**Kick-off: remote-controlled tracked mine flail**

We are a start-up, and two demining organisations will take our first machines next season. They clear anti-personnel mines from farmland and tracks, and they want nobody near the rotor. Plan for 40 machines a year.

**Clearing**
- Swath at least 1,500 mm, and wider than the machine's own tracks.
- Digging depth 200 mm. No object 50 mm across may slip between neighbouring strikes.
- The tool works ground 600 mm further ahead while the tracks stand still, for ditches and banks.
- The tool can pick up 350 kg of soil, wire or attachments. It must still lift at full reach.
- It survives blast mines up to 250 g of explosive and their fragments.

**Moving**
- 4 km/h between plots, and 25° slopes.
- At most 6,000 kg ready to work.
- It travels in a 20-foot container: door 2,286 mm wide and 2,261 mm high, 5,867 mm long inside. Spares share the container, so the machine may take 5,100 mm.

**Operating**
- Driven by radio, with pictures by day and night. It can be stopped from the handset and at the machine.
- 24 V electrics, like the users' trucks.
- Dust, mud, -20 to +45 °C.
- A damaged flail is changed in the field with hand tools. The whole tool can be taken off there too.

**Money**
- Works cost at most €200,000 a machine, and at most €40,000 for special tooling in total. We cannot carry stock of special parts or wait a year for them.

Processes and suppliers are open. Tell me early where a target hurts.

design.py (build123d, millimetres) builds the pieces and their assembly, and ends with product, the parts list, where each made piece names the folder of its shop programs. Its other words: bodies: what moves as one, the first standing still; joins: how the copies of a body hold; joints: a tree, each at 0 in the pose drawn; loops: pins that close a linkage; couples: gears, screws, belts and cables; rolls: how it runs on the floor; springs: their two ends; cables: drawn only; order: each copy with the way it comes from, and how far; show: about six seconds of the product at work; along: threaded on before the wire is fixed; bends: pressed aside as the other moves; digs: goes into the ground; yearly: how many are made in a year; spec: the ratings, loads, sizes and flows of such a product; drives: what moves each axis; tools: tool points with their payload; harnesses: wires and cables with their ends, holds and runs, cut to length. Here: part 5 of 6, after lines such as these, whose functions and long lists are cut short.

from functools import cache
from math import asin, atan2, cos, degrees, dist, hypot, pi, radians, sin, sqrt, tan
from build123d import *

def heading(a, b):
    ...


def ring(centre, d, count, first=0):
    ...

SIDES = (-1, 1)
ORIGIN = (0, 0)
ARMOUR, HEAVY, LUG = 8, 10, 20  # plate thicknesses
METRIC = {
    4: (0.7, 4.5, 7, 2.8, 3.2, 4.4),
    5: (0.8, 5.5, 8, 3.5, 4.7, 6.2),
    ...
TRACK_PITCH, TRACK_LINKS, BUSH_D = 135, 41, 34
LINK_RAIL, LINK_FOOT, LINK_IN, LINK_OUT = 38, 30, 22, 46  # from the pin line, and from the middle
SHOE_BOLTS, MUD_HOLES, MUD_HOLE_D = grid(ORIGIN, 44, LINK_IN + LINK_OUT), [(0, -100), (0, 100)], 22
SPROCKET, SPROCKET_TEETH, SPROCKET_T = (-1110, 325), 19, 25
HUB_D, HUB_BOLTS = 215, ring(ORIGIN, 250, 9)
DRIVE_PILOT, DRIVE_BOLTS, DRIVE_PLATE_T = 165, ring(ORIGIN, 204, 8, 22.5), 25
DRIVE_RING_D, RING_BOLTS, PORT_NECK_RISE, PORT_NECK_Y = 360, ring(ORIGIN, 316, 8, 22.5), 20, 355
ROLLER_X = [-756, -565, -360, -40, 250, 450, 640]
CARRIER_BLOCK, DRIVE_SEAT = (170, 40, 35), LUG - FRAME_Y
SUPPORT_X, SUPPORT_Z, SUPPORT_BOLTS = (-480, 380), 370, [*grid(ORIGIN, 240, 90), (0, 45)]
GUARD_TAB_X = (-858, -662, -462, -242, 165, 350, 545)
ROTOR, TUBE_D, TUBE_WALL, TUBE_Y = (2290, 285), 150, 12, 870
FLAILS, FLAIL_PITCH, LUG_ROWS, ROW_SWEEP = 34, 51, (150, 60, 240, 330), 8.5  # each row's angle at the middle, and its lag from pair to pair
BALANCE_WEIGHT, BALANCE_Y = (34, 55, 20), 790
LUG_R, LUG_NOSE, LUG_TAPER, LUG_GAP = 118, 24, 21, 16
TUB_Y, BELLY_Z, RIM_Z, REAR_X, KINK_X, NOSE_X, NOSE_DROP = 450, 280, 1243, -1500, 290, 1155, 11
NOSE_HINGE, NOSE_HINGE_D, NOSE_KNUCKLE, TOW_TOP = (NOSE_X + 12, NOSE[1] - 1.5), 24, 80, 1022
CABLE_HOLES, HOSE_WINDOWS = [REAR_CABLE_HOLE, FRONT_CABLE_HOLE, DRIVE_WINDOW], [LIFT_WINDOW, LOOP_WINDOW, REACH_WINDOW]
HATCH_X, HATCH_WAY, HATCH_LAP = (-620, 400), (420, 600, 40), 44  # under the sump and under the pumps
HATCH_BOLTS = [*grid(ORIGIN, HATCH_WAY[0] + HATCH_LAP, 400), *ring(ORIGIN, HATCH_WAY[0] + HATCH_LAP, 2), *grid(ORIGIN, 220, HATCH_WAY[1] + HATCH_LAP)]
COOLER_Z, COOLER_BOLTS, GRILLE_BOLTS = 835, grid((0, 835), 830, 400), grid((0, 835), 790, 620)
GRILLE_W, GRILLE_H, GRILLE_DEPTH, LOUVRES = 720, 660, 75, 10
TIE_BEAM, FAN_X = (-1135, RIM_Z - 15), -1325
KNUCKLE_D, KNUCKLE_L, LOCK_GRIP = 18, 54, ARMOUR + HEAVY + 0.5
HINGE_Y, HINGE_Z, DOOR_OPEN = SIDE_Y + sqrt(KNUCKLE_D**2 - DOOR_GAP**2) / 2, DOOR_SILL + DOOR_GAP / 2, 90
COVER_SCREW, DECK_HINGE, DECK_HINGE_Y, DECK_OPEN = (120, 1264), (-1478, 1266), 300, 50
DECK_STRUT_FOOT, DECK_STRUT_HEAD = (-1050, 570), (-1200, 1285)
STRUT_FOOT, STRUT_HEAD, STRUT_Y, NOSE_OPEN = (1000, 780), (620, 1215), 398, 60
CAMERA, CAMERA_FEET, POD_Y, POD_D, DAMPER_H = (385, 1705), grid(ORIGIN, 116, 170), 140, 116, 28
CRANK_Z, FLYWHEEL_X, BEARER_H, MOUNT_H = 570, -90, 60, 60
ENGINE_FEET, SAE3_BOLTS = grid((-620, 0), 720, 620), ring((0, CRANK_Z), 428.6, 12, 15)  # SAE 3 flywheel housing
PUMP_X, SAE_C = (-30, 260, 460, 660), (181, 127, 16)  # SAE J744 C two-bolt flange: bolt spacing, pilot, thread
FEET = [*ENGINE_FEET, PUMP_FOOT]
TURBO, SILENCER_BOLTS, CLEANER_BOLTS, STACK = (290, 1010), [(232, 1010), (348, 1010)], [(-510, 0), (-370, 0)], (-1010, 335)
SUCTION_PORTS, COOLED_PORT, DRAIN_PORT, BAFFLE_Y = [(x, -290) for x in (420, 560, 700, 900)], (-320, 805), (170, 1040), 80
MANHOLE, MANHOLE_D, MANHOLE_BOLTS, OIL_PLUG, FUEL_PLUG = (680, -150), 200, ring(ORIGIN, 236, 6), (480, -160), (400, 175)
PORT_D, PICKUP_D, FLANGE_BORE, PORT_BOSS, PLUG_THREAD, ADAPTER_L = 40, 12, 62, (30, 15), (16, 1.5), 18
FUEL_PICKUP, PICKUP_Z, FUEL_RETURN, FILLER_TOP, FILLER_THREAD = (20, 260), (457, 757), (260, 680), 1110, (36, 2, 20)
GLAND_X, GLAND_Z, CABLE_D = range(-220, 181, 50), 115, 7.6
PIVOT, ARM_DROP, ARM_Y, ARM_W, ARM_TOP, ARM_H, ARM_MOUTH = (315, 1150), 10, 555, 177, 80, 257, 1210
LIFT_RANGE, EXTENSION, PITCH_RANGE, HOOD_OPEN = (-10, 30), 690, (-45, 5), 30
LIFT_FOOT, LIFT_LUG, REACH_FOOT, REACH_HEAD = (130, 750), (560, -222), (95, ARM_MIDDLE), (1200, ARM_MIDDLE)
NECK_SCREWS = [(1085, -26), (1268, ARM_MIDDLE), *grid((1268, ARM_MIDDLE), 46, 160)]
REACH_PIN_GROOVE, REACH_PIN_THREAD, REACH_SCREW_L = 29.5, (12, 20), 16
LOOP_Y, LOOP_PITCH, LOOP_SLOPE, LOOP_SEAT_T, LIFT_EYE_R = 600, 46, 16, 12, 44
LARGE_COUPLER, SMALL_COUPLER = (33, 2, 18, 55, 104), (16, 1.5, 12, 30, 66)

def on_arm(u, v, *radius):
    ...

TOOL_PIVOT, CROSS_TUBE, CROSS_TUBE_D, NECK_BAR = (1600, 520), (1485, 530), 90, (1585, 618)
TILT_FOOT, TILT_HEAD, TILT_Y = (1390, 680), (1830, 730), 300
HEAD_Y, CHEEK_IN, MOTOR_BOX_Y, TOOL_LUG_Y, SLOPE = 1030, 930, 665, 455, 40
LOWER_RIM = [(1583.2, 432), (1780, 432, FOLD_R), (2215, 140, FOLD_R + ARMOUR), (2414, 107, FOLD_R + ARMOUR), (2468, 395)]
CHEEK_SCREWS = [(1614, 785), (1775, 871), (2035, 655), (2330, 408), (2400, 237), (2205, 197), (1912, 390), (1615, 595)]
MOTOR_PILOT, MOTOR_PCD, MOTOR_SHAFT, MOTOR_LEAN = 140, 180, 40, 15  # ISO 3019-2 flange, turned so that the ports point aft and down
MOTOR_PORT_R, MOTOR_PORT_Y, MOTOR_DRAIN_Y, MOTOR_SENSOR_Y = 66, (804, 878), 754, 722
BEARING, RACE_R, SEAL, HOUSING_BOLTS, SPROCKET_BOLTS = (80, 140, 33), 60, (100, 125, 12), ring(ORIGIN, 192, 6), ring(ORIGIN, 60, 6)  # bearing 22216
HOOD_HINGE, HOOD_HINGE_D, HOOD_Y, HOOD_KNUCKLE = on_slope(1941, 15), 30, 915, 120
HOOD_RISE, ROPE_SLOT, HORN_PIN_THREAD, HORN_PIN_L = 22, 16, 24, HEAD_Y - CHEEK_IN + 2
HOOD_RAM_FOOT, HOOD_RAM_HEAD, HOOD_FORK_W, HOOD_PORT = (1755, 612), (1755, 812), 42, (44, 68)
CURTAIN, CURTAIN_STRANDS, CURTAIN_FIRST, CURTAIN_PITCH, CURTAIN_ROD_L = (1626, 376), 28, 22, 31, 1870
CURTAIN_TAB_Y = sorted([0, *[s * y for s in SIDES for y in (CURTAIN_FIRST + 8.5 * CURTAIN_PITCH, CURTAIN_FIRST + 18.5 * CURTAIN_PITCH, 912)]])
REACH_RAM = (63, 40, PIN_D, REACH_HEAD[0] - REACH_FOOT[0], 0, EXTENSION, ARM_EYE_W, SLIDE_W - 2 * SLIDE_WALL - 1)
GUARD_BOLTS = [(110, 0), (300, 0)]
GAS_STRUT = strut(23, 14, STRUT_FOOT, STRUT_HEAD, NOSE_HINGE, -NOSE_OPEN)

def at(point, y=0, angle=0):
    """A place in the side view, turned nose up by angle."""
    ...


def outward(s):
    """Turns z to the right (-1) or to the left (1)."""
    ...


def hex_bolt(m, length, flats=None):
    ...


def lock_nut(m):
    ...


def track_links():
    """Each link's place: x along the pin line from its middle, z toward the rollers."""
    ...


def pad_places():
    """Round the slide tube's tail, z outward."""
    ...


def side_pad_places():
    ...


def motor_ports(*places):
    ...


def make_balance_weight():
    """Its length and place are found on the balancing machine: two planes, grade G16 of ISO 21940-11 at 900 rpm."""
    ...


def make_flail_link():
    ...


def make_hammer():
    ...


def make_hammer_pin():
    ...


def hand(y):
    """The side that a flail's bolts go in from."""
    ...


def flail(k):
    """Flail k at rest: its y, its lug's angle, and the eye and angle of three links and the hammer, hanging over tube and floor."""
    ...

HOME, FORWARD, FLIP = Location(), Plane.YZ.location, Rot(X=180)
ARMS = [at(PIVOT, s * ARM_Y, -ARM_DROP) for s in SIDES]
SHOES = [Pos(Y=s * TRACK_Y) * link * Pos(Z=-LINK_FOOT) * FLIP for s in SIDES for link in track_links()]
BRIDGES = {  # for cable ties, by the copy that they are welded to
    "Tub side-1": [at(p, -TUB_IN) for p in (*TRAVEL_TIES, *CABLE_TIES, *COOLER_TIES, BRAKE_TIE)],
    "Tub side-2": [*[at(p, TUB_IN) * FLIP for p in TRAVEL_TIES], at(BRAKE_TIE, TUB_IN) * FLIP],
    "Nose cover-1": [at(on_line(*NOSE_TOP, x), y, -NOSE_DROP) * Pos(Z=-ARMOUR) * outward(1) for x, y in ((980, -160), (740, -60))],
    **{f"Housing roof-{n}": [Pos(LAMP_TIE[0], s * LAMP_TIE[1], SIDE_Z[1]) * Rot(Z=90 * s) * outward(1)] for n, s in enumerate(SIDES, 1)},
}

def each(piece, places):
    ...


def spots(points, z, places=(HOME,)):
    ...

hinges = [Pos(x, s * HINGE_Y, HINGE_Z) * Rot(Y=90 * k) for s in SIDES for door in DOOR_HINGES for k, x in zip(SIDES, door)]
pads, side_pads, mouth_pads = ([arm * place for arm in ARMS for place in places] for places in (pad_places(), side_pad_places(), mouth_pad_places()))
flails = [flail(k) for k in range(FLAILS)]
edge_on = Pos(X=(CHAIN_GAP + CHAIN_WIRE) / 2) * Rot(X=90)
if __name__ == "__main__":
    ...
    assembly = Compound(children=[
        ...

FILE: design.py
        *each(make_balance_weight(), [at(ROTOR, s * BALANCE_Y, LUG_ROWS[-1] + 90 * s) * Pos(Z=TUBE_D / 2) for s in SIDES]),  # Balance weight
        *each(hex_bolt(16, 60, 27), [at(hung[0][0], y) * outward(hand(y)) * Pos(Z=LUG_GAP / 2 + HEAVY) for y, _, hung in flails]),  # Lug bolt
        *each(lock_nut(16), [at(hung[0][0], y) * outward(-hand(y)) * Pos(Z=LUG_GAP / 2 + HEAVY) for y, _, hung in flails]),  # Lug nut
        *each(make_flail_link(), [at(eye, y, angle) * turn for y, _, hung in flails for (eye, angle), turn in zip(hung, (HOME, edge_on, HOME))]),  # Flail link
        *each(make_hammer(), [at(hung[3][0], y, hung[3][1]) for y, _, hung in flails]),  # Hammer
        *each(make_hammer_pin(), [at(hung[3][0], y) * outward(1) for y, _, hung in flails]),  # Hammer pin
    ])


# ---------------------------------------------------------------- pieces

SAND, BLACK, GREY, WHITE, ZINC, RUBBER = "#c2a67c paint", "black paint", "dark grey paint", "#e9ebe6 paint", "zinc steel", "black rubber"


def made(material, finish, names):
    return {name: {"folder": name.lower().replace(" ", "_"), "material": material, "finish": finish} for name in names.split(", ")}


def bought(article, material, **parts):
    """The parts of one unit, each as (kilograms, finish, threads)."""
    return {name.replace("_", " "): {"bought": article, "material": material, "grams": round(1000 * kg), "finish": finish, "threads": sum(tapped, [])}
            for name, (kg, finish, *tapped) in parts.items()}


def threads(axis, centres, m, start, end, male=False, pitch=None):
    k = "xyz".index(axis)
    return [{"male": male, "d": m, "pitch": pitch or METRIC[m][0], "from": [*c[:k], start, *c[k:]], "to": [*c[:k], end, *c[k:]]} for c in centres]


def pad_threads(z):
    return threads("z", ring(ORIGIN, SAE_C[0], 2), SAE_C[2], z, z - 20)


def port_threads(axis, centres, sizes, face, inward, male=False):
    """The thread of a quick coupler's stud, or of its port (ISO 9974)."""
    m, pitch, stud, *_ = sizes
    return threads(axis, centres, m, face, face + inward * (stud if male else stud + 2), male, pitch)


def shank_bolt(m, length, thread, kg, name, finish=ZINC):
    """What swings on such a bolt bears on its plain shank."""
    sizes = kg, finish, threads("z", [ORIGIN], m, thread - length, -length, True)
    return bought(f"hexagon bolt EN 14399-4 M{m} x {length}, 10.9, plain shank {length - thread}", "steel", **{name: sizes})


# Class 10.9, socket screws 12.9. Screws in tapped holes go in with sealing threadlocker, all others have lock nuts.
# Lock nuts on hinges and flails are run down snug.
FASTENERS = {
    "ISO4017 M6x10": "Cam screw",
    "ISO4017 M6x65": "Clamp bolt",
    "ISO4017 M8x12": "Guard bolt",
    "ISO4017 M8x16": "Flap bolt, Latch bolt, Damper bolt, Aerial bolt, Filler bolt, Valve bolt, Wall bolt, Grille bolt, Cooler bolt, Manhole bolt, Mouth bolt",
    "ISO4017 M8x20": "Battery bolt",
    "ISO4017 M10x20": "Bracket bolt, Hand cover bolt",
    "ISO4017 M10x22": "Neck bolt, Hatch bolt",
    "ISO4017 M10x25": "Engine bolt",
    "ISO4017 M10x30": "Bell bolt",
    "ISO4017 M10x40": "Roller bolt",
    "ISO4017 M12x25": "Shoe bolt, End bolt",
    "ISO4017 M12x40": "Drive bolt, Motor bolt, Housing bolt",
    "ISO4017 M12x45": "Hub bolt",
    "ISO4017 M16x30": "Frame bolt",
    "ISO4017 M16x35": "Flail pump bolt, Pump bolt",
    "ISO4017 M16x45": "Gear pump bolt, Ring bolt",
    "ISO4762 M4x10": "Box screw",
    "ISO4762 M4x16": "Board screw",
    "ISO4762 M8x120": "Hinge bolt",
    "ISO4762 M10x30": "Tab bolt",
    "ISO4762 M10x110": "Sprocket screw",
    "ISO10642 M6x16": "Pad screw",
    "ISO10642 M8x16": "Pin screw",
    "ISO10642 M8x20": "Cheek screw, Collar screw",
    "ISO10642 M8x25": "Cover screw",
    "ISO4026 M4x6": "Lamp screw",
    "ISO4026 M6x6": "Knuckle screw",
    f"ISO4026 M8x{REACH_SCREW_L}": "Reach pin screw",
    f"ROD M12x{CURTAIN_ROD_L}": "Curtain rod",
    "ISO7040 M8": "Hinge nut",
    "ISO7040 M12": "Nose hinge nut, Curtain nut, Deck hinge nut, Hood ram nut, Prop nut",
    "ISO7040 M16": "Recoil nut, Mount nut, Hood hinge nut",
}
SHOE_THREADS = [{"male": False, "d": 12, "pitch": METRIC[12][0], "from": place.position, "to": (place * Pos(Z=21)).position}
                for place in spots(SHOE_BOLTS, -LINK_FOOT, track_links())]

PIECES = {
    **made("wear steel 450 HB", SAND,
           "Belly, Belly hatch, Tub side, Rear plate, Rear deck, Housing floor, Housing roof, Housing end, Right wall, Left wall, Rear door, Front door, "
           "Grille frame, Grille side, Louvre, Engine cover, Engine cover end, Filter box, Filter box end, Nose cover, Nose cover end, "
           "Ridge top, Ridge side, Ridge back, Rear rock guard, Front rock guard, Track sprocket, Back wall, Top lip, Inner cheek, Outer cheek, "
           "Arm top, Arm bottom, Upper rim, Lower rim, Right cheek cover, Left cheek cover, Right motor box, Left motor box, Hood skin, Hood lip, Hood side"),
    **made("structural steel S355", SAND,
           "Engine bearer, Mount pad, Tie beam, Shelf bracket, Cover tab, Bulkhead, Lift lug, Pivot ring, Right lamp pod, Left lamp pod, Door knuckle, "
           "Door stop, Vent drum, Intake drum, Intake lid, Exhaust stack, Nose bead, Handle, Plinth, Plinth side, Nose hinge tube, Nose knuckle, "
           "Nose boss, Latch keeper, Strut lug, Strut boss, Frame rail, Idler guide, Spring seat, Rear frame roof, Front frame roof, Carrier block, Guard tab, "
           "Drive plate, Frame stub, Frame flange, Hand cover, Arm side, Arm collar, Arm doubler, Pivot boss, Slide tube, "
           "Neck plate, Neck top, Neck front, Tool boss, Cross tube, Tilt bracket, Tilt guard, Cover ring, Motor box wall, Tool lug, Tilt lug, "
           "Curtain tab, Hood knuckle, Hood hinge tube, Hood rest, Rope eye, Sheave bracket, Sheave, Rope guide, Hood ram lug, Horn top, "
           "Horn bottom, Horn web, Crossbar top, Crossbar bottom, Crossbar back, End washer, Bearing housing, Rotor hub, Rotor tube, Rotor lug, "
           "Pump bearer, Pump stay, Deck lug, Cover lug, Deck strut lug, Stay lug, Drive ring, Arm boss, Arm tab, Neck cap, Neck loop, Balance weight, "
           "Outer neck plate, Neck bar, Hose bar, Loop seat, Accumulator pad, Slot bead, Prop lug, Hood prop"),
    **made("structural steel S355", ZINC, "Flail pipe, Pipe clamp plate, Loop clamp plate, Motor plate, Shaft washer"),
    **made("mild steel S235", SAND, "Vent lid, Cable bridge, Battery tray, Cross tube cap"),
    **made("mild steel S235", GREY,
           "Oil tank shell, Oil tank end, Oil tank baffle, Oil tank top, Oil tank strap, Fuel tank shell, Fuel tank end, Fuel tank top, "
           "Fuel tank strap, Fuel pickup, Fuel neck, Tank flange, Port boss, Manhole ring, Valve shelf, Battery frame, Battery bar, Control tray, Control lid"),
    **made("mild steel S235", ZINC, "Lock cam, Housing shim, Locating ring, Pad shim, Side pad shim"),
    **made("stainless steel 304", "stainless steel", "Nose hinge rod, Hood hinge rod"),
    **made("alloy steel 42CrMo4", SAND, "Reach pin, Arm pin, Fork pin, Pivot pin, Tool pin, Horn pin"),
    **made("alloy steel 42CrMo4", "blackened steel", "Motor sprocket, Rotor sprocket, Guide pin"),
    **made("case-hardening steel 16MnCr5", SAND, "Hammer"),
    **made("phosphor bronze", "bronze", "Pivot bush, Tool bush, Guide roller"),
    **made("acetal (POM)", "black plastic", "Slide pad, Side pad, Mouth pad, Loop clamp"),
    **made("rubber NBR", RUBBER, "Cover gasket, Lid gasket, End gasket, Hatch gasket, Pipe clamp"),
    **made("rubber EPDM", "#c2a67c plastic", "Pivot flap"),
    **made("FR4", "green plastic", "Stop board"),
    **{name: {"bought": article} for article, names in FASTENERS.items() for name in names.split(", ")},
    **shank_bolt(12, 55, 23, 0.07, "Deck hinge bolt"),
    **shank_bolt(12, 60, 23, 0.075, "Hood ram bolt"),
    **shank_bolt(12, 40, 23, 0.06, "Prop bolt"),
    **shank_bolt(16, 60, 28, 0.135, "Lug bolt", SAND),
    "Lug nut": {"bought": "ISO7040 M16", "finish": SAND},
    **bought("heavy coiled spring pin ISO 8748 12 x 36", "spring steel", Hammer_pin=(0.026, SAND)),
    **bought("parallel pin ISO 2338 16 m6 x 65", "steel", Sheave_pin=(0.1, SAND)),
    **bought("screw plug DIN 908 M16 x 1.5 with sealing ring", "steel",
             Screw_plug=(0.022, ZINC, threads("z", [ORIGIN], PLUG_THREAD[0], 0, -12, True, PLUG_THREAD[1]))),
    **bought("straight stud adapter ISO 8434-1, M16 x 1.5", "steel",
             Tank_adapter=(0.045, ZINC, threads("z", [ORIGIN], PLUG_THREAD[0], 0, -12, True, PLUG_THREAD[1]))),
    **bought("straight cutting-ring union ISO 8434-1 25S, 420 bar", "steel", Pipe_union=(0.42, ZINC)),
    **bought("screw-to-connect quick coupler ISO 14541, DN 19, 420 bar, M33 x 2 stud", "steel",
             Large_coupler=(1.1, ZINC, port_threads("z", [ORIGIN], LARGE_COUPLER, 0, -1, True))),
    **bought("screw-to-connect quick coupler ISO 14541, DN 6, M16 x 1.5 stud", "steel",
             Small_coupler=(0.22, ZINC, port_threads("z", [ORIGIN], SMALL_COUPLER, 0, -1, True))),
    **bought("shim rings DIN 988 60 x 75, packed to suit", "steel", Pivot_shim=(0.03, "steel")),
    **bought("shim rings DIN 988 50 x 63, packed to suit", "steel", Tool_shim=(0.023, "steel")),
    **bought("hydraulic travel motor with planetary gearbox and parking brake, 6 kNm", "steel",
             Travel_motor=(26, SAND, threads("z", DRIVE_BOLTS, 12, DRIVE_SEAT, DRIVE_SEAT + 24)),
             Travel_hub=(34, SAND, threads("z", HUB_BOLTS, 12, -SPROCKET_T / 2, -SPROCKET_T / 2 - 22))),
    **bought("sealed track roller, 135 pitch", "steel", Roller_axle=(4.5, SAND), Roller_shell=(8.5, SAND)),
    **bought("track idler with bearings and yoke", "steel", Idler_yoke=(14, SAND), Idler_wheel=(36, SAND)),
    **bought("grease track adjuster", "steel", Track_adjuster=(12, GREY, threads("z", [ORIGIN], 16, -45, -12, True))),
    **bought("recoil compression spring, wire 24, 96 outside, 22 coils, 440 N/mm, free length 740", "spring steel", Recoil_spring=(17.6, BLACK)),
    **bought("track link chain, 5535 mm long, pitch 135", "steel", Track_chain=(128, SAND, SHOE_THREADS)),
    **bought("single-grouser track shoe with mud holes, 300 wide, for chain of pitch 135", "steel", Track_shoe=(3.013, SAND)),
    **bought("turbo diesel engine, 6 cylinders, 186 kW at 2200 rpm, with 24 V starter, alternator and controller", "cast iron",
             Engine=(650, GREY, threads("x", SAE3_BOLTS, 10, FLYWHEEL_X, FLYWHEEL_X - 22), threads("x", SILENCER_BOLTS, 10, -700, -680),
                     threads("z", CLEANER_BOLTS, 10, 1090, 1070))),

    **bought("engine mount 88 x 60, M16 studs", "rubber NR",
             Engine_mount=(0.9, RUBBER, threads("z", [ORIGIN], 16, 0, -18, True), threads("z", [ORIGIN], 16, MOUNT_H, MOUNT_H + 40, True))),
    **bought("SAE 3 pump drive with flywheel coupling", "cast iron",
             Pump_drive=(32, GREY, pad_threads(PUMP_X[0] - FLYWHEEL_X))),
    **bought("closed-circuit piston pump, 90 cm3, 420 bar, SAE C through drive, 24 V control and pressure sensor", "cast iron",
             Flail_pump=(60, BLACK, pad_threads(PUMP_X[1] - PUMP_X[0]))),
    **bought("closed-circuit piston pump, 35 cm3, 420 bar, SAE C through drive, 24 V control and brake valve", "cast iron",
             Travel_pump=(29, BLACK, pad_threads(PUMP_X[2] - PUMP_X[1]))),
    **bought("gear pump, 32 cm3, 210 bar", "cast iron", Gear_pump=(8, BLACK)),
    **bought("exhaust silencer with spark arrester", "stainless steel", Silencer=(11, "stainless steel")),
    **bought("butt-weld elbow EN 10253, 45 degrees, 102 x 4", "structural steel S355", Exhaust_elbow=(1, SAND)),
    **bought("two-stage air cleaner, 10 inch", "PP", Air_cleaner=(6, "black plastic")),
    **bought("moulded intake elbow, bore 102, with two hose clips", "rubber EPDM", Intake_duct=(1.1, RUBBER)),
    **bought("combination cooler with hydraulic fan motor", "aluminium", Cooler=(68, BLACK), Fan=(4, "black plastic")),
    **bought("tank filler with breather and strainer", "steel", Filler=(0.4, ZINC)),
    **bought("vented fuel cap M36 x 2", "aluminium", Fuel_cap=(0.08, BLACK, threads("z", [ORIGIN], FILLER_THREAD[0], 0, -16, True, FILLER_THREAD[1]))),
    **bought("grease nipple DIN 71412 A, M8 x 1", "steel", Grease_nipple=(0.004, ZINC, threads("z", [ORIGIN], 8, 0, -5.5, True, 1))),
    **bought("rubber grommet, bore 64, for a 72 hole", "rubber EPDM", Cable_grommet=(0.02, RUBBER)),
    **bought("rubber grommet strip for 10 plate, cut to length", "rubber EPDM", Hose_grommet=(0.08, RUBBER)),
    **bought("flanged suction strainer with seal, G1 port", "steel", Tank_strainer=(0.8, ZINC)),
    **bought("weld-in tank diffuser, G1 port", "steel", Tank_diffuser=(0.3, "steel")),
    **bought("tank cleaning cover with seal, for a 200 hole", "aluminium", Manhole_cover=(1.2, "aluminium")),
    **bought("tank-top return filter, 10 micron", "aluminium", Return_filter=(2.5, "aluminium")),
    **bought("proportional valve block, 5 sections, 24 V, with CAN output module", "cast iron", Valve_block=(28, BLACK)),
    **bought("diaphragm accumulator with pressure filter", "steel", Accumulator=(14, BLACK)),
    **bought("hydraulic cylinder 80/40 x 250 with holding valve and stroke sensor", "steel", Lift_barrel=(21, SAND), Lift_rod=(7.5, "chrome")),
    **bought("hydraulic cylinder 63/40 x 690 with holding valve and stroke sensor", "steel",
             Reach_barrel=(18, BLACK), Reach_rod=(10, "chrome", threads("x", [ORIGIN], 8, REACH_RAM[3] + 30, REACH_RAM[3] + 18))),
    **bought("hydraulic cylinder 70/40 x 130 with holding valve and stroke sensor", "steel",
             Tilt_barrel=(8, SAND, threads("z", GUARD_BOLTS, 8, 50, 37)), Tilt_rod=(3, "chrome")),
    **bought("hydraulic pull cylinder 32/16 x 35, single-acting, with breather and hose-burst valve", "steel",
             Hood_barrel=(1.1, BLACK, port_threads("z", [(HOOD_PORT[0], 0)], SMALL_COUPLER, HOOD_PORT[1], -1)), Hood_rod=(0.2, "chrome")),
    **bought("hydraulic piston motor, 90 cm3, 420 bar, with speed sensor", "steel",
             Flail_motor=(21, BLACK, port_threads("x", motor_ports(*MOTOR_PORT_Y), LARGE_COUPLER, -MOTOR_PORT_R, 1),
                          port_threads("x", motor_ports(MOTOR_DRAIN_Y), SMALL_COUPLER, -MOTOR_PORT_R, 1)),
             Flail_motor_shaft=(1.8, "steel", threads("z", [ORIGIN], 12, 76, 52))),
    **bought("duplex roller chain ISO 606 16A-2, 78 links", "steel", Drive_chain=(10.3, "blackened steel")),
    **bought("spherical roller bearing 22216, 80 x 140 x 33", "bearing steel", Bearing_outer=(1.1, "steel"), Bearing_inner=(1, "steel")),
    **bought("radial shaft seal 100 x 125 x 12", "rubber NBR", Shaft_seal=(0.08, RUBBER)),
    **bought("link of grade 80 chain 13 x 65, bought by the metre and cut into lengths of three", "steel", Flail_link=(0.2, SAND)),
    **bought("welded chain 8 x 32, six links", "steel", Curtain_strand=(0.25, "#8a785c paint")),
    **bought("shoulder screw ISO 7379 10 x 16", "steel",
             Strut_bolt=(0.025, "blackened steel", threads("z", [ORIGIN], 8, -16, -29, True))),
    **bought("locking gas strut 14/28, 1200 N", "steel", Strut_barrel=(0.7, BLACK), Strut_rod=(0.3, "chrome")),
    **bought("locking gas strut 14/28, 2000 N", "steel", Deck_strut_barrel=(0.9, BLACK), Deck_strut_rod=(0.35, "chrome")),
    **bought("oil-damped telescopic flap stay 8/18, 800 N at its end stop", "steel", Stay_barrel=(0.2, BLACK), Stay_rod=(0.09, "chrome")),
    **bought("quarter-turn cam lock M22 x 1.5, 8 mm square key", "zinc",
             Lock_body=(0.04, SAND, threads("z", [ORIGIN], 22, 0, -17, True, 1.5)), Lock_plug=(0.02, GREY, threads("z", [ORIGIN], 6, -LOCK_GRIP - 3.8, -10))),
    **bought("rubber draw latch", "rubber EPDM", Cover_latch=(0.08, RUBBER)),
    **bought("rubber buffer 96 x 30, M10 stud", "rubber NR", Buffer=(0.35, SAND, threads("z", [ORIGIN], 10, 0, -10, True))),
    **bought("vibration mount 36 x 28, M8", "rubber NR",
             Damper=(0.05, RUBBER, threads("z", [ORIGIN], 8, 0, -8, True), threads("z", [ORIGIN], 8, DAMPER_H, DAMPER_H - 14))),
    **bought("pan-tilt camera head with servo motors and slip ring, daylight and thermal, 24 V 60 W", "aluminium",
             Camera_base=(3, WHITE), Camera_body=(4, WHITE), Camera_pods=(4.5, WHITE),
             Day_window=(0.03, "black plastic"), Thermal_window=(0.1, "#6f7a78 plastic")),
    **bought("LED work lamp 24 V 20 W", "aluminium", Lamp=(0.4, "#9a9a96 paint"), Lamp_lens=(0.05, "clear")),
    **bought("video aerial 2.4 GHz on mast foot", "aluminium", Mast=(1.6, "#b9b6ac paint"), Mast_aerial=(0.2, "black plastic")),
    **bought("whip aerial 433 MHz on flange foot", "aluminium", Whip_aerial=(0.4, BLACK)),
    **bought("GNSS helix aerial, M12 stud", "ABS", GNSS_aerial=(0.08, "black plastic", threads("z", [ORIGIN], 12, 0, -12, True))),
    **bought("AGM starter battery 12 V 60 Ah", "PP", Battery=(18, "black plastic")),
    **bought("two-pole battery isolator switch 24 V 300 A with main fuse and 12 A fused outlet", "PA6", Isolator=(0.7, "#c0281e plastic")),
    **bought("emergency stop button M22 x 1.5, two positive-opening contacts, 24 V 3 A, IP67", "PA6",
             Stop_button=(0.07, "#c0281e plastic", threads("z", [ORIGIN], 22, 0, -14, True, 1.5))),
    **bought("mobile safety controller PL d, 24 V, three CAN ports and Ethernet", "aluminium", Controller=(0.9, "aluminium")),
    **bought("radio control receiver 433 MHz, 24 V, CAN and two stop contacts", "aluminium", Receiver=(0.35, "#e0b020 paint")),
    **bought("video transmitter 2.4 GHz with GNSS receiver and Ethernet switch, 24 V 15 W", "aluminium", Video_transmitter=(0.25, BLACK)),
    **bought("spacer sleeve 4.3 x 8 x 10", "brass", Board_spacer=(0.003, "brass")),
    **bought("cable gland M16 x 1.5", "PA6", Gland=(0.008, "black plastic", threads("z", [ORIGIN], 16, 0, -8, True, 1.5))),
}


# ---------------------------------------------------------------- order of assembly; all welds are MAG fillet or butt welds
# Plates are welded wherever they meet, tanks and chain cases tight; the joins name only the seams that carry each piece

UP, DOWN, FORE, AFT, LEFT, RIGHT = (0, 0, 1), (0, 0, -1), (1, 0, 0), (-1, 0, 0), (0, 1, 0), (0, -1, 0)
OUT, IN, HANDS = (RIGHT, LEFT), (LEFT, RIGHT), ("right", "left")
JOINS = []


def of(piece, *indices):
    """Copies of a piece, counted from 0."""
    return [f"{piece}-{i + 1}" for i in indices or (0,)]


def lot(piece, size, index=0):
    """One of the runs of so many copies."""
    return of(piece, *range(size * index, size * (index + 1)))


def toward(angle):
    return cos(radians(angle)), 0, sin(radians(angle))


def put(copies, way=UP, travel=120, **joined):
    """A step of the order; weld=, press= and the like name what its copies are joined to. A list of moves may stand for the way."""
    JOINS.extend([copy, other, kind] for kind, others in joined.items() for copy in copies for other in others)
    return {"put": copies, "path": way} if isinstance(way, list) else {"put": copies, "from": way, "travel": travel}


def moves(*legs):
    return [[c * length for c in way] for way, length in legs]


def unit(name, steps, way, travel=0):
    """Built aside, then put in."""
    return [{"group": name, "steps": steps}, put(["@" + name], way, travel)]


def both(steps):
    return [*steps(0), *steps(1)]


def bridges_on(copy):
    owners = [owner for owner, places in BRIDGES.items() for _ in places]
    return of("Cable bridge", *[k for k, owner in enumerate(owners) if owner == copy])


def weld_bridges(copy):
    return [put([bridge], tuple(place.y_axis.direction), 60, weld=[copy]) for bridge, place in zip(bridges_on(copy), BRIDGES[copy])]


def hull_side(i):
    tub, wall, floor, out, inside = of("Tub side", i), of(f"{HANDS[i].title()} wall"), of("Housing floor", i), OUT[i], IN[i]
    roof = of("Housing roof", i)
    JOINS.extend([*a, *b, "weld"] for a, b in ((wall, floor), (wall, of("Housing end", i)), (roof, tub), (roof, wall)))
    return [
        put(tub, out, weld=of("Belly") + lot("Engine bearer", 2)),
        put(of("Shelf bracket", i, i + 2, i + 4) + of("Cover tab", i), inside, weld=tub),
        put(of("Nose knuckle", i), FORE, weld=tub),
        put(floor + of("Pivot ring", i + 2), out, weld=tub),
        put(of("Housing end", i) + of("Bulkhead", i), out, 320, weld=tub + floor),
        *[put(of("Lift lug", 2 * i + k), out, 300, weld=floor) for k in range(2)],
        put(of("Loop seat", i), weld=tub + lot("Lift lug", 2, i)),
        put(of("Battery tray"), weld=floor) if i else put(of("Accumulator pad"), inside, weld=tub),
        *weld_bridges(*tub),
        *unit(f"{HANDS[i]} wall", [
            put(wall),
            put(lot("Door stop", 2, i) + lot("Stay lug", 4, i)[::2], inside, weld=wall),
            put(of("Pivot ring", i) + of(f"{HANDS[i].title()} lamp pod") + lot("Door knuckle", 8, i)[1::2], out, weld=wall),
        ], out, 200),
        *unit(f"{HANDS[i]} roof", [put(roof), *weld_bridges(*roof)], UP, 120),
    ]


def track_frame(i):
    inner, outer, out, inside = of("Frame rail", 2 * i), of("Frame rail", 2 * i + 1), OUT[i], IN[i]
    return [
        put(inner),
        put(of("Spring seat", i), out, weld=inner),
        put(outer, out, weld=of("Spring seat", i)),
        put(of("Drive plate", i) + lot("Frame stub", 2, i), inside, weld=inner),
        *[put(of("Frame flange", k), inside, weld=of("Frame stub", k)) for k in (2 * i, 2 * i + 1)],
        *[put(of(piece, k), way, weld=of("Frame rail", k)) for k in (2 * i, 2 * i + 1) for piece, way in (("Idler guide", FORE), ("Carrier block", UP))],
        put(of("Rear frame roof", i) + of("Front frame roof", i), weld=inner + outer),
    ]


def rock_guards(k):
    tabs = lot("Guard tab", len(GUARD_TAB_X), k)
    guards = (of("Rear rock guard", k), tabs[:4]), (of("Front rock guard", k), tabs[4:])
    return [*[s for guard, own in guards for s in unit(guard[0].lower(), [put(guard), put(own, weld=guard)], DOWN, 200)],
            put(lot("Tab bolt", len(GUARD_TAB_X), k), DOWN)]


def track_unit(i):
    out, inside, rollers = OUT[i], IN[i], len(ROLLER_X) + 1
    steps = [
        *track_frame(i),
        *unit(f"{HANDS[i]} recoil", [put(of("Track adjuster", i)), put(of("Recoil spring", i), AFT, 720)], FORE, 1250),
        put(of("Recoil nut", i), AFT, 60),
        put(of("Idler yoke", i) + of("Idler wheel", i), FORE, 400),
        put(of("Hand cover", i), out),
        put(lot("Hand cover bolt", 4, i), out),
        *unit(f"{HANDS[i]} final drive", [
            put(of("Travel motor", i) + of("Travel hub", i)),
            put(of("Drive ring", i), inside, 220),
            put(lot("Drive bolt", len(DRIVE_BOLTS), i), inside),
        ], out, 400),
        put(lot("Ring bolt", len(RING_BOLTS), i), out, 250),
        put(of("Track sprocket", i), out, 200),
        put(lot("Hub bolt", len(HUB_BOLTS), i), out, 200),
    ]
    for k in range(rollers * i, rollers * (i + 1)):
        way = DOWN if (k + 1) % rollers else UP
        steps += [put(of("Roller axle", k) + of("Roller shell", k), way), put(lot("Roller bolt", 4, k), way)]
    steps += [*rock_guards(2 * i), *rock_guards(2 * i + 1), {"put": of("Track chain", i), "in_place": "wound"}]
    for k in range(TRACK_LINKS * i, TRACK_LINKS * (i + 1)):
        way = tuple(SHOES[k].z_axis.direction)
        steps += [put(of("Track shoe", k), way, 50), put(lot("Shoe bolt", 4, k), way, 50)]
    grommets = put(lot("Cable grommet", len(CABLE_HOLES), i) + lot("Hose grommet", len(HOSE_WINDOWS), i), out, 20)
    return [grommets, *unit(f"{HANDS[i]} track unit", steps, out, 400), put(lot("Frame bolt", 2 * len(SUPPORT_BOLTS), i), inside)]


def tank(kind, inner, straps, on_top):
    shell, ends, top = of(f"{kind} tank shell"), lot(f"{kind} tank end", 2), of(f"{kind} tank top")
    return [
        put(shell),
        put(straps, DOWN, weld=shell),
        *[put(copies, way, travel, weld=shell) for copies, way, travel in inner],
        *[put([end], way, weld=shell) for end, way in zip(ends, OUT)],
        put(top, weld=shell + ends),
        put(on_top, UP, 450, weld=top),
    ]


def power_pack():
    pumps = of("Flail pump") + lot("Travel pump", 2)
    on_oil_tank = [(of("Tank diffuser"), FORE, 60), (of("Oil tank baffle"), UP, 400), (lot("Tank flange", 6)[2:] + of("Port boss"), DOWN, 60), (of("Port boss", 3, 4), AFT, 60)]
    on_fuel_tank = [(of("Port boss", 1), DOWN, 60), (of("Port boss", 2), AFT, 60)]
    pump_bolts = [lot("Flail pump bolt", 2), *[lot("Pump bolt", 2, k) for k in range(2)]]
    return [
        put(of("Cooler") + of("Fan"), [(500, 0, 0), (0, 0, 900)]),
        put(lot("Cooler bolt", 4), FORE, 200),
        put(of("Accumulator"), moves((LEFT, 100), (UP, 900))),
        put(lot("Wall bolt", 2), moves((LEFT, 200), (UP, 900))),
        *unit("fuel tank", [
            *tank("Fuel", on_fuel_tank, of("Fuel tank strap"), of("Fuel pickup") + of("Fuel neck")),
            put(of("Screw plug", 1), DOWN, 40),
            put(of("Tank adapter"), AFT),
        ], [(0, 0, 3), (0, -75, 0), (0, 0, 1100)]),
        put(of("Bracket bolt", 6, 7), [(0, 0, 90), (0, -200, 0), (0, 0, 1000)]),
        put(lot("Engine mount", len(FEET))),
        *unit("engine", [
            put(of("Engine")),
            put(of("Pump drive"), FORE),
            put(lot("Bell bolt", len(SAE3_BOLTS)), FORE),
            *[s for copy, bolts in zip(pumps, pump_bolts) for s in (put([copy], FORE), put(bolts, FORE, 60))],
            put(of("Gear pump"), FORE),
            put(of("Pump stay"), FORE),
            put(lot("Gear pump bolt", 2), FORE, 160),
            *unit("air cleaner", [put(of("Air cleaner")), put(of("Intake duct"), LEFT, 60, clamp=of("Air cleaner") + of("Engine"))], [(40, 0, 0), (0, 0, 400)]),
            put(lot("Engine bolt", 2, 1), [(0, 0, 40), (0, -500, 0)]),
        ], UP, 1100),
        put(lot("Mount nut", 4)),
        put(of("Mount nut", 4), [(0, 0, 35), (0, -200, 0), (0, 0, 800)]),
        put(of("Silencer"), UP, 400),
        put(lot("Engine bolt", 2), AFT, 40),
        *unit("oil tank", [
            *tank("Oil", on_oil_tank, lot("Oil tank strap", 2), lot("Tank flange", 2) + of("Manhole ring")),
            put(of("Filler") + of("Return filter") + of("Manhole cover"), UP, 300),
            put(lot("Filler bolt", 6) + lot("Manhole bolt", len(MANHOLE_BOLTS))),
            put(lot("Tank strainer", len(SUCTION_PORTS)) + of("Screw plug"), DOWN, 160),
            put(lot("Filler bolt", 18)[6:], DOWN),
            put(of("Tank adapter", 1, 2), AFT),
        ], UP, 600),
        put(of("Fuel cap")),
        *unit("valves", [put(of("Valve shelf")), put(of("Valve block")), put(lot("Valve bolt", 4))], UP, 450),
        put(lot("Bracket bolt", 6)),
        *unit("grille", [
            put(of("Grille frame")),
            put(lot("Grille side", 2), AFT, weld=of("Grille frame")),
            *[put([louvre], AFT, weld=lot("Grille side", 2)) for louvre in lot("Louvre", LOUVRES)],
        ], AFT, 120),
        put(lot("Grille bolt", 4), AFT),
    ]


def electrics():
    return [
        *unit("batteries", [put(of("Battery frame")), put(lot("Battery", 2))], LEFT, 350),
        put(of("Battery bar"), LEFT, 250),
        put(lot("Battery bolt", 2), [(0, 0, 40), (0, 300, 0)]),
        put(of("Isolator"), LEFT, 350),
        put(lot("Wall bolt", 2, 1), LEFT),
        put(lot("Damper", 4, 1), RIGHT),
        *unit("control box", [
            put(of("Control tray")),
            put(lot("Gland", len(GLAND_X))),
            put(of("Controller") + of("Receiver") + of("Video transmitter") + lot("Board spacer", 4), RIGHT, 200),
            put(of("Stop board"), RIGHT, 200),
            put(lot("Box screw", 6) + lot("Board screw", 4), RIGHT, 200),
        ], RIGHT, 350),
        put(lot("Damper bolt", 4, 1), RIGHT, 300),
        put(lot("Stop button", 2), AFT),
        *[put(of("Lamp", i) + of("Lamp lens", i), FORE) for i in range(2)],
        put(lot("Lamp screw", 2), DOWN, 30),
        put(of("Mast") + of("Mast aerial")),
        put(of("Whip aerial") + of("Gland", len(GLAND_X))),
        put(lot("Aerial bolt", 8)),
    ]


def pinned(pin, index, screws, way, travel=0):
    """A flanged pin and its two screws."""
    return [put(of(pin, index), way, travel), put(lot("Pin screw", 2, screws + index), way, travel)]


def neck(i):
    inner, outer = of("Neck plate", i), of("Outer neck plate", i)
    between = of("Neck top", i) + of("Neck cap", i) + of("Neck front", i) + of("Tool boss", i) + of("Neck bar", i)
    return [
        *[put(of("Tilt bracket", k), OUT[i], 450, weld=of("Cross tube")) for k in (2 * i, 2 * i + 1)],
        put(inner, OUT[i], 250, weld=of("Cross tube")),
        put(between, OUT[i], 200, weld=inner),
        put(outer, OUT[i], weld=of("Cross tube") + between),
        put(of("Neck loop", i), weld=of("Neck cap", i)),
        put(of("Cross tube cap", i), OUT[i], weld=of("Cross tube")),
        put(of("Slide tube", i), toward(180 - ARM_DROP), 400, weld=inner + outer),
        *[put(lot("Neck bolt", len(NECK_SCREWS), 2 * i + k), way) for k, way in enumerate((IN[i], OUT[i]))],
    ]


def slide_pads(i):
    steps = []
    for shim, piece, places, screws in (("Pad shim", "Slide pad", pad_places(), 0), ("Side pad shim", "Side pad", side_pad_places(), 2 * len(pad_places()))):
        for k, place in enumerate(places, len(places) * i):
            way = tuple((ARMS[i] * place).z_axis.direction)
            steps += [put(of(shim, k), way), put(of(piece, k), way), put(lot("Pad screw", 2, screws + k), way)]
    return steps


def pipe_set(i):
    """Goes into the slide tube from behind, and is let down when its bends are in the neck."""
    (_, above, back, below), halves = (toward(90 * k - ARM_DROP) for k in range(4)), lot("Pipe clamp", 4, i)
    JOINS.extend([pipe, half, "clamp"] for pipe in lot("Flail pipe", 2, i) for half in halves)
    return [
        *unit(f"{HANDS[i]} pipes", [put(copies, above) for copies in (halves[::2], lot("Flail pipe", 2, i), halves[1::2], lot("Pipe clamp plate", 2, i))],
              moves((above, 95), (back, 1500))),
        put(lot("Clamp bolt", 2, 2 * i), below, 500),
        *[put(of("Pipe union", k, k + 4), back, 40, crimp=of("Flail pipe", k)) for k in (2 * i, 2 * i + 1)],
    ]


def arm(i):
    (ahead, above, back, below), out = (toward(90 * k - ARM_DROP) for k in range(4)), OUT[i]
    inner, outer, webs = of("Arm side", 2 * i), of("Arm side", 2 * i + 1), of("Arm top", i) + of("Arm bottom", i) + of("Pivot boss", i)
    JOINS.extend([*outer, web, "weld"] for web in webs + lot("Hose bar", 2, i))
    return [
        *[put(of("Tool bush", 2 * i + k), way, 80, press=of("Tool boss", i)) for k, way in enumerate((IN[i], out))],
        put(of("Grease nipple", 2 + i), DOWN),
        *slide_pads(i),
        *pipe_set(i),
        put(of("Reach barrel", i) + of("Reach rod", i), back, 1200),
        put(of("Reach pin", i), IN[i], 180),
        put(of("Reach pin screw", i), moves((ahead, 110), (below, 150), (back, 300))),
        *unit(f"{HANDS[i]} outer arm", [
            put(inner),
            put(webs + of("Arm boss", 2 * i, 2 * i + 4), out, weld=inner),
            put(lot("Hose bar", 2, i), out, weld=inner),
            *unit(f"{HANDS[i]} arm side", [put(outer), put(of("Arm boss", 2 * i + 1, 2 * i + 5), IN[i], weld=outer)], out, 120),
            put(of("Arm collar", i), weld=inner + outer),
            put(of("Arm doubler", i), out, weld=outer),
            *[put(of("Pivot bush", 2 * i + k), way, press=of("Pivot boss", i)) for k, way in enumerate((IN[i], out))],
            put(of("Grease nipple", i), toward(120)),
        ], back, 1200),
        *[put(copies, moves((ahead, 110), (way, 100), (back, 140), (out, 250))) for k, way in enumerate((below, above), 2 * i)
          for copies in (of("Pad shim", 2 * len(pad_places()) + k), of("Mouth pad", k))],
        put(lot("Mouth bolt", 2, i), below, 60),
        put(lot("Clamp bolt", 2, 2 * i + 1), moves((below, 100), (back, 200), (below, 400))),
        put(of("Arm tab", i), above),
        put(lot("Collar screw", 2, i) + of("Collar screw", 4 + i), above),
        *pinned("Arm pin", 2 + i, 0, out, 220),
        put(of("Lift barrel", i) + of("Lift rod", i), below),
        *pinned("Arm pin", i, 0, out, 220),
        put(of("Tilt barrel", i) + of("Tilt rod", i)),
        *pinned("Fork pin", 2 + i, 4, out, 120),
        put(of("Tilt guard", i), toward(90 + heading(TILT_FOOT, TILT_HEAD))),
        put(lot("Guard bolt", 2, i), toward(90 + heading(TILT_FOOT, TILT_HEAD))),
    ]


def boom_pins(i):
    clamp = [*[[half] for half in lot("Loop clamp", 2, i)], of("Loop clamp plate", i), lot("Clamp bolt", 2, 4 + i)]
    return [
        *[put(copies, moves((toward(90 + LOOP_SLOPE), 80), (OUT[i], 300))) for copies in clamp],
        put(lot("Pivot shim", 2, i), toward(65), 200),
        *pinned("Pivot pin", i, 10, OUT[i], 300),
        *pinned("Fork pin", i, 4, [(0, 100 * SIDES[i], 0), (0, 0, 90), (0, 200 * SIDES[i], 0)]),
        put(of("Pivot flap", i)),
        put(lot("Flap bolt", 2, i)),
    ]


def head_side(i):
    back, cheek, box, rims = of("Back wall"), of("Inner cheek", i), of(f"{HANDS[i].title()} motor box"), of("Upper rim", i) + of("Lower rim", i)
    JOINS.extend([*of("Outer cheek", i), rim, "weld"] for rim in rims)
    JOINS.extend([*box, wall, "weld"] for wall in cheek + of("Motor box wall", i))
    return [
        *[put([lug], toward(135), weld=back) for lug in lot("Tilt lug", 2, i) + of("Tool lug", i) + lot("Hood ram lug", 2, i)],
        put(of("Motor box wall", i), toward(180 - SLOPE), 300, weld=back),
        put(cheek, OUT[i], weld=back + of("Top lip")),
        *unit(f"{HANDS[i]} motor box", [put(box), put(lot("Rope guide", 2, i), DOWN, weld=box)], toward(135), 400),
        put(lot("Sheave bracket", 2, i) + of("Slot bead", i), weld=box),
        put(of("Hood knuckle", i), weld=of("Top lip")),
        *[put([rim], OUT[i], weld=cheek) for rim in rims],
        put(of("Prop lug", i), toward(90 - SLOPE), weld=of("Upper rim", i)),
        *unit(f"{HANDS[i]} cheek", [put(of("Outer cheek", i)), put(of("Cover ring", i), IN[i], weld=of("Outer cheek", i))], OUT[i], 120),
    ]


def rotor():
    steps = [put(of("Rotor tube")), *[put(of("Rotor hub", i), OUT[i], weld=of("Rotor tube")) for i in range(2)]]
    steps += [put(of("Rotor lug", k), toward(flail(k // 2)[1]), weld=of("Rotor tube")) for k in range(2 * FLAILS)]
    steps += [put(of("Balance weight", i), toward(LUG_ROWS[-1] + 180 * i), weld=of("Rotor tube")) for i in range(2)]
    for k in sorted(range(FLAILS), key=lambda k: abs(flail(k)[0])):
        y, _, hung = flail(k)
        head, nut = (0, hand(y), 0), (0, -hand(y), 0)
        steps += [
            {"put": lot("Flail link", 3, k), "in_place": "threaded"},  # one cut length of chain
            put(of("Lug bolt", k), head, 60),
            put(of("Lug nut", k), nut, 27),
            put(of("Hammer", k), toward(hung[3][1] - 45), 40),
            put(of("Hammer pin", k), head, 45, press=of("Hammer", k)),
        ]
    for i in range(2):
        JOINS.append([*of("Bearing inner", i), *of("Rotor hub", i), "press"])
        bearing = of("Bearing outer", i) + of("Bearing inner", i)
        steps += unit(f"{HANDS[i]} bearing", [
            put(of("Bearing housing", i)),
            put(of("Shaft seal", i), IN[i], press=of("Bearing housing", i)),
            *[put(copies, OUT[i]) for copies in ([bearing] if i else [of("Locating ring"), bearing, of("Locating ring", 1)])],
        ], OUT[i], 120)
    return steps


def rotor_drive(i):
    out, inside, s = OUT[i], IN[i], SIDES[i]
    through_wall = [(0, -95 * s, 0), (-30, 0, 10), (0, -280 * s, 0), (0, 0, 400)]
    return [
        put(of("Housing shim", i), FORE, 420),
        put(lot("Housing bolt", len(HOUSING_BOLTS), i), out, 150),
        put(of("Guide roller", i), [(-60, 0, -120), (0, -200 * s, 0), (0, 0, 400)]),
        put(of("Guide pin", i), [(0, 50 * s, 0), (-60, 0, -120), (0, -257 * s, 0), (0, 0, 400)]),
        put(of("Knuckle screw", 4 + i), [[20 * c for c in toward(-150)], (-40, 0, -100), (0, -150 * s, 0), (0, 0, 400)]),
        put(of("Flail motor", i) + of("Flail motor shaft", i), through_wall),
        put(of("Motor plate", i), [(0, 30 * s, 0), (-12, 0, -6), (0, 130 * s, 0)]),
        put(lot("Motor bolt", 4, i), [(0, -190 * s, 0), through_wall[1], (0, -185 * s, 0), through_wall[3]]),
        put(of("Motor sprocket", i) + of("Rotor sprocket", i), out, 150),
        put(of("Shaft washer", i) + lot("Sprocket screw", len(SPROCKET_BOLTS), i), out, 150),
        put(of("End bolt", 4 + i), out),
        {"put": of("Drive chain", i), "in_place": "wound"},  # closed with its joining link; it dips in oil, filled to the level plug
        put(of("Screw plug", 2 + i), inside, 30),
        put(of("Screw plug", 4 + i), toward(heading(*LOWER_RIM[2:4]) - 90), 40),
        put(of("Cover gasket", i), out),
        put(of(f"{HANDS[i].title()} cheek cover"), out),
        put(lot("Cheek screw", len(CHEEK_SCREWS), i), out),
        put(of("Hood barrel", i) + of("Hood rod", i), [(-20, 0, 26), (0, -200 * s, 0)]),
        put(of("Hood ram bolt", i), [(0, 70 * s, 0), (-60, 0, 20), (-250, 0, 0)]),
        put(of("Hood ram nut", i), [(0, -20 * s, 0), (-20, 0, 40), (0, -150 * s, 0), (0, 0, 400)]),
        put(of("Small coupler", 2 + i), AFT, 250),
        put(lot("Large coupler", 2, i) + of("Small coupler", i), toward(180 + MOTOR_LEAN), 200),
        put(of("Buffer", i) + of("Sheave", i), toward(90 - SLOPE)),
        put(of("Hood prop", i), out),
        put(of("Prop bolt", i), out),
        put(of("Prop nut", i), inside, 60),
        put(of("Sheave pin", i), out, press=lot("Sheave bracket", 2, i)),
    ]


def rod_and_nuts(piece, travel):
    return [put(of(f"{piece} rod"), RIGHT, travel), *[put(of(f"{piece} nut", i), OUT[i], 20) for i in range(2)]]


def horn(i):
    crossbar = of("Crossbar top") + of("Crossbar bottom")
    return [
        put(of("Horn bottom", i), DOWN, weld=crossbar[1:]),
        *[put([web], AFT, weld=of("Horn bottom", i) + of("Crossbar back")) for web in lot("Horn web", 2, i)],
        put(of("Horn top", i), weld=crossbar[:1] + lot("Horn web", 2, i)),
    ]


def flail_head():
    skin, strands = of("Hood skin"), lot("Curtain strand", 2 * CURTAIN_STRANDS)
    JOINS.extend([strand, "Curtain rod-1", "linked" if k % CURTAIN_STRANDS else "rests"] for k, strand in enumerate(strands, 1))
    return [
        put(of("Back wall")),
        put(of("Top lip"), weld=of("Back wall")),
        put(lot("Curtain tab", len(CURTAIN_TAB_Y)), AFT, weld=of("Back wall")),
        *both(head_side),
        *unit("rotor", rotor(), FORE, 800),
        *both(rotor_drive),
        put(strands, DOWN),
        *rod_and_nuts("Curtain", 2 * HEAD_Y),
        *unit("hood", [
            put(skin),
            put(of("Hood lip"), FORE, weld=skin),
            put(of("Hood hinge tube") + lot("Rope eye", 2), weld=skin),
            *[put(of("Hood side", i), OUT[i], weld=skin + of("Hood lip")) for i in range(2)],
            *[put(of("Hood rest", i), OUT[i], weld=of("Hood side", i)) for i in range(2)],
        ], toward(HOOD_RISE), 400),
        *rod_and_nuts("Hood hinge", 2 * HEAD_Y),
        put(lot("Knuckle screw", 2, 1)),
        *unit("push bar", [
            put(of("Crossbar bottom")),
            put(of("Crossbar back"), weld=of("Crossbar bottom")),
            put(of("Crossbar top"), weld=of("Crossbar back") + of("Crossbar bottom")),
            *both(horn),
        ], toward(-20), 300),
        *both(lambda i: [put(lot("Horn pin", 2, i), OUT[i]), put(lot("End washer", 2, i), IN[i], 20), put(lot("End bolt", 2, i), IN[i], 30)]),
    ]


def door(k):
    """Right rear, right front, left rear, left front."""
    i, leaf = k // 2, of(("Rear door", "Front door")[k % 2], k // 2)
    s = SIDES[i]
    made_up, hung = unit(f"door {k + 1}", [
        put(leaf),
        put(lot("Door knuckle", 4, k)[::2], OUT[i], weld=leaf),
        put(of("Stay lug", 2 * k + 1), IN[i], weld=leaf),
        put(of("Lock body", k) + of("Lock plug", k), OUT[i]),
    ], (0, s, 1), 300)
    into_tub, doorway = [(0, -280 * s, 0), (0, 0, 800)], [(32, 0, 0), (0, 0, -90), (0, 300 * s, 0)]
    by_grommet = [(0, -290 * s, 0), (0, 0, 400)]
    from_inside = [(0, -40 * s, 0), *([(0, -190 * s, 0), (50, 0, -180), *into_tub] if k % 2 else [(240, 0, 21.5), *by_grommet])]
    return [
        put(of("Stay barrel", k) + of("Stay rod", k), doorway),
        put(of("Strut bolt", 6 + 2 * k), doorway),
        made_up,
        {**hung, "turn": {"at": [0, s * HINGE_Y, HINGE_Z], "axis": [-s, 0, 0], "angle": 60}},
        *[put(of("Hinge bolt", n), way, 130) for n, way in enumerate((AFT, FORE), 2 * k)],
        *[put(of("Hinge nut", n), way, 30) for n, way in enumerate((FORE, AFT), 2 * k)],
        put(of("Lock cam", k), from_inside),
        put(of("Cam screw", k), from_inside),
        put(of("Strut bolt", 7 + 2 * k), [(40, 0, 0), (-65, -210 * s, 45), *into_tub] if k % 2 else [(68, 0, 0), (0, 0, 237), *by_grommet]),
    ]


def nose_cover():
    nose, ridge = of("Nose cover"), of("Ridge top")
    return [
        put(of("Strut barrel") + of("Strut rod"), UP, 400),
        put(of("Strut bolt"), [(0, -50, 0), (0, 0, 400)]),
        *unit("nose cover", [
            put(nose),
            put(of("Nose cover end"), FORE, weld=nose),
            put(of("Nose hinge tube") + of("Nose boss"), FORE, weld=of("Nose cover end")),
            put(of("Strut lug"), DOWN, weld=nose),
            *weld_bridges(*nose),
            *[put([copy], OUT[i], weld=nose) for i in range(2) for copy in of("Nose bead", i) + of("Latch keeper", i)],
            put(lot("Ridge side", 2), weld=nose),
            put(of("Ridge back"), UP, 200, weld=nose + lot("Ridge side", 2)),
            put(ridge, weld=lot("Ridge side", 2) + of("Ridge back")),
            *[put(of("Handle", i), OUT[i], weld=of("Ridge side", i)) for i in range(2)],
            put(lot("Plinth side", 2), weld=ridge),
            put(of("Plinth"), weld=ridge + lot("Plinth side", 2)),
            put(lot("Damper", 4)),
        ], UP, 400),
        *rod_and_nuts("Nose hinge", 3 * TUB_Y),
        put(lot("Knuckle screw", 2), FORE),
        put(of("Strut bolt", 1), [(0, -50, 0), (-450, 0, 0), (0, 0, 400)]),
    ]


def engine_cover():
    def by_hatch(i, point):
        return [(0, -35 * SIDES[i], 0), (0, 0, CRANK_Z + 50 - point[1]), (HATCH_X[0] - point[0], 0, 0), (0, 0, -290), (0, -100 * SIDES[i], 0), (0, 0, -200)]

    deck, box = of("Engine cover"), of("Filter box")
    return [
        *both(lambda i: [put(of("Deck strut barrel", i) + of("Deck strut rod", i), toward(heading(DECK_STRUT_FOOT, DECK_STRUT_HEAD)), 750),
                         put(of("Strut bolt", 2 + 2 * i), by_hatch(i, DECK_STRUT_FOOT))]),
        *unit("engine cover", [
            put(deck),
            put(of("Engine cover end"), AFT, weld=deck),
            put(lot("Cover lug", 2), AFT, weld=of("Engine cover end")),
            put(lot("Deck strut lug", 2), DOWN, weld=deck),
            *[put(of("Handle", 2 + i), OUT[i], weld=deck) for i in range(2)],
            put(lot("Filter box end", 2) + of("Exhaust stack"), weld=deck),
            put(of("Exhaust elbow"), weld=of("Exhaust stack")),
            put(box, UP, 200, weld=deck + lot("Filter box end", 2)),
            put(of("Intake drum"), weld=box),
            put(of("Intake lid"), weld=of("Intake drum")),
            put(of("Vent drum"), UP, 250, weld=deck),
            put(of("Vent lid"), weld=of("Vent drum")),
            put(of("GNSS aerial")),
        ], UP, 600),
        *both(lambda i: [put(of("Deck hinge bolt", i) + of("Cover screw", i), OUT[i], 60), put(of("Deck hinge nut", i), IN[i], 60),
                         put(of("Strut bolt", 3 + 2 * i), by_hatch(i, DECK_STRUT_HEAD))]),
        *[put(of("Cover latch", i), OUT[i], 25) for i in range(2)],
        put(lot("Latch bolt", 2)),
        put(of("Camera base") + of("Camera body") + of("Camera pods") + of("Day window") + of("Thermal window")),
        *[put(of("Damper bolt", i, i + 2), [(0, 0, 25), (0, 500 * s, 0)]) for i, s in enumerate(SIDES)],
    ]


ORDER = [
    put(of("Belly")),
    put(lot("Engine bearer", 2) + of("Pump bearer"), weld=of("Belly")),
    put(of("Mount pad", 4), weld=of("Pump bearer")),
    *[put(lot("Mount pad", 2, k), weld=of("Engine bearer", k)) for k in range(2)],
    *both(hull_side),
    put(of("Rear plate"), AFT, weld=of("Belly") + lot("Tub side", 2)),
    put(of("Rear deck"), weld=of("Rear plate")),
    put(of("Tie beam"), weld=lot("Tub side", 2)),
    put(lot("Deck lug", 4), weld=of("Rear deck")),
    put(of("Strut boss"), LEFT, weld=of("Tub side")),
    put(of("Strut boss", 1, 2), RIGHT, weld=of("Tub side", 1)),
    *both(track_unit),
    *power_pack(),
    *electrics(),
    *nose_cover(),
    *unit("boom", [put(of("Cross tube")), *both(neck), *both(arm)], FORE, 1400),
    *both(boom_pins),
    *unit("flail head", flail_head(), toward(-30), 600),
    put(lot("Tool shim", 4), toward(-110), 200),
    *both(lambda i: pinned("Tool pin", i, 12, [(0, -440 * SIDES[i], 0), (0, 0, 600)]) + pinned("Fork pin", 4 + i, 4, IN[i], 120)),
    put(of("Lid gasket"), RIGHT, 350),
    *unit("control lid", [put(of("Control lid")), put(lot("End gasket", 2), LEFT, 200, glue=of("Control lid"))], RIGHT, 350),
    put(lot("Box screw", 10)[6:], RIGHT),
    *[s for k in range(4) for s in door(k)],
    *engine_cover(),
    *[put(copies, DOWN) for copies in (lot("Hatch gasket", 2), lot("Belly hatch", 2), lot("Hatch bolt", 2 * len(HATCH_BOLTS)))],
]

# ---------------------------------------------------------------- bodies and joints

BODIES, JOINTS, LOOPS, COUPLES, SPRINGS, FLUNG = {"hull": []}, [], [], [], [], {}
NOSE_UP, UNSCREWED = RIGHT, 20 * 360


def xyz(point, y=0):
    return [point[0], y, point[1]]


def joint(name, on, body, copies, where, axis, kind="hinge", **more):
    BODIES[body] = copies
    JOINTS.append({"name": name, "type": kind, "on": on, "moves": body, "at": where, "axis": axis, **more})


def built(name, steps=ORDER, inside=False):
    """The copies of a unit in the order that no body has yet."""
    copies = [copy for s in steps for copy in (built(name, s["steps"], inside or s["group"] == name) if "group" in s else s["put"] * inside)]
    return [copy for copy in copies if copy[0] != "@" and not any(copy in body for body in BODIES.values())]


def ram_joints(name, i, ram, on, pushes, foot, head, axis=NOSE_UP):
    barrel, rod = (f"{name} {part} {i + 1}".lower() for part in ("barrel", "rod"))
    joint(f"{barrel} swing", on, barrel, of(f"{name} barrel", i), foot, axis)
    joint(f"{rod} stroke", barrel, rod, of(f"{name} rod", i), head, (Vector(*head) - Vector(*foot)).normalized(), "slide", range=[-ram[4], ram[5]])
    LOOPS.append({"between": [rod, pushes], "at": head, "axis": axis})


def drive(name, by, rated, peak, speed, brake=True):
    return {"joint": name, "by": by, "rated": rated, "peak": peak, "speed": speed, "brake": brake}


# Extension and pitch reach the ends of their ranges only with the head lifted clear of the ground.
joint("lift", "hull", "outer arms", [], xyz(PIVOT), NOSE_UP, range=LIFT_RANGE)
joint("extension", "outer arms", "inner arms", [], xyz(on_arm(*REACH_HEAD)), toward(-ARM_DROP), "slide", range=[0, EXTENSION], after={"lift": 10})
joint("tool pitch", "inner arms", "head", [], xyz(TOOL_PIVOT), NOSE_UP, range=PITCH_RANGE, after={"lift": LIFT_RANGE[1]})
joint("hood", "head", "hood", built("hood"), xyz(HOOD_HINGE), NOSE_UP, range=[0, HOOD_OPEN])
joint("rotor", "head", "rotor", of("Rotor tube") + lot("Rotor hub", 2) + lot("Rotor lug", 2 * FLAILS) + lot("Lug bolt", FLAILS) + lot("Lug nut", FLAILS)
      + lot("Balance weight", 2) + lot("Bearing inner", 2) + lot("Rotor sprocket", 2) + lot("Sprocket screw", 2 * len(SPROCKET_BOLTS)), xyz(ROTOR), LEFT)

joint("fan", "hull", "fan", of("Fan"), xyz((FAN_X, COOLER_Z)), FORE)
joint("nose cover", "hull", "nose cover", built("nose cover") + of("Strut bolt", 1) + of("Camera base") + lot("Damper bolt", 4),
      xyz(NOSE_HINGE), LEFT, range=[0, NOSE_OPEN], holds_by=["Strut barrel-1", "Strut rod-1"])
joint("camera pan", "nose cover", "camera", of("Camera body"), xyz(CAMERA), UP)
joint("camera tilt", "camera", "camera pods", of("Camera pods") + of("Day window") + of("Thermal window"), xyz(CAMERA), NOSE_UP, range=[-20, 90])
ram_joints("Strut", 0, GAS_STRUT, "hull", "nose cover", xyz(STRUT_FOOT, STRUT_Y), xyz(STRUT_HEAD, STRUT_Y))
joint("engine cover", "hull", "engine cover", built("engine cover") + of("Strut bolt", 3, 5), xyz(DECK_HINGE), NOSE_UP, range=[0, DECK_OPEN],
      holds_by=["Deck strut barrel-1", "Deck strut rod-1"], after={f"{name} cover screw": UNSCREWED for name in HANDS})
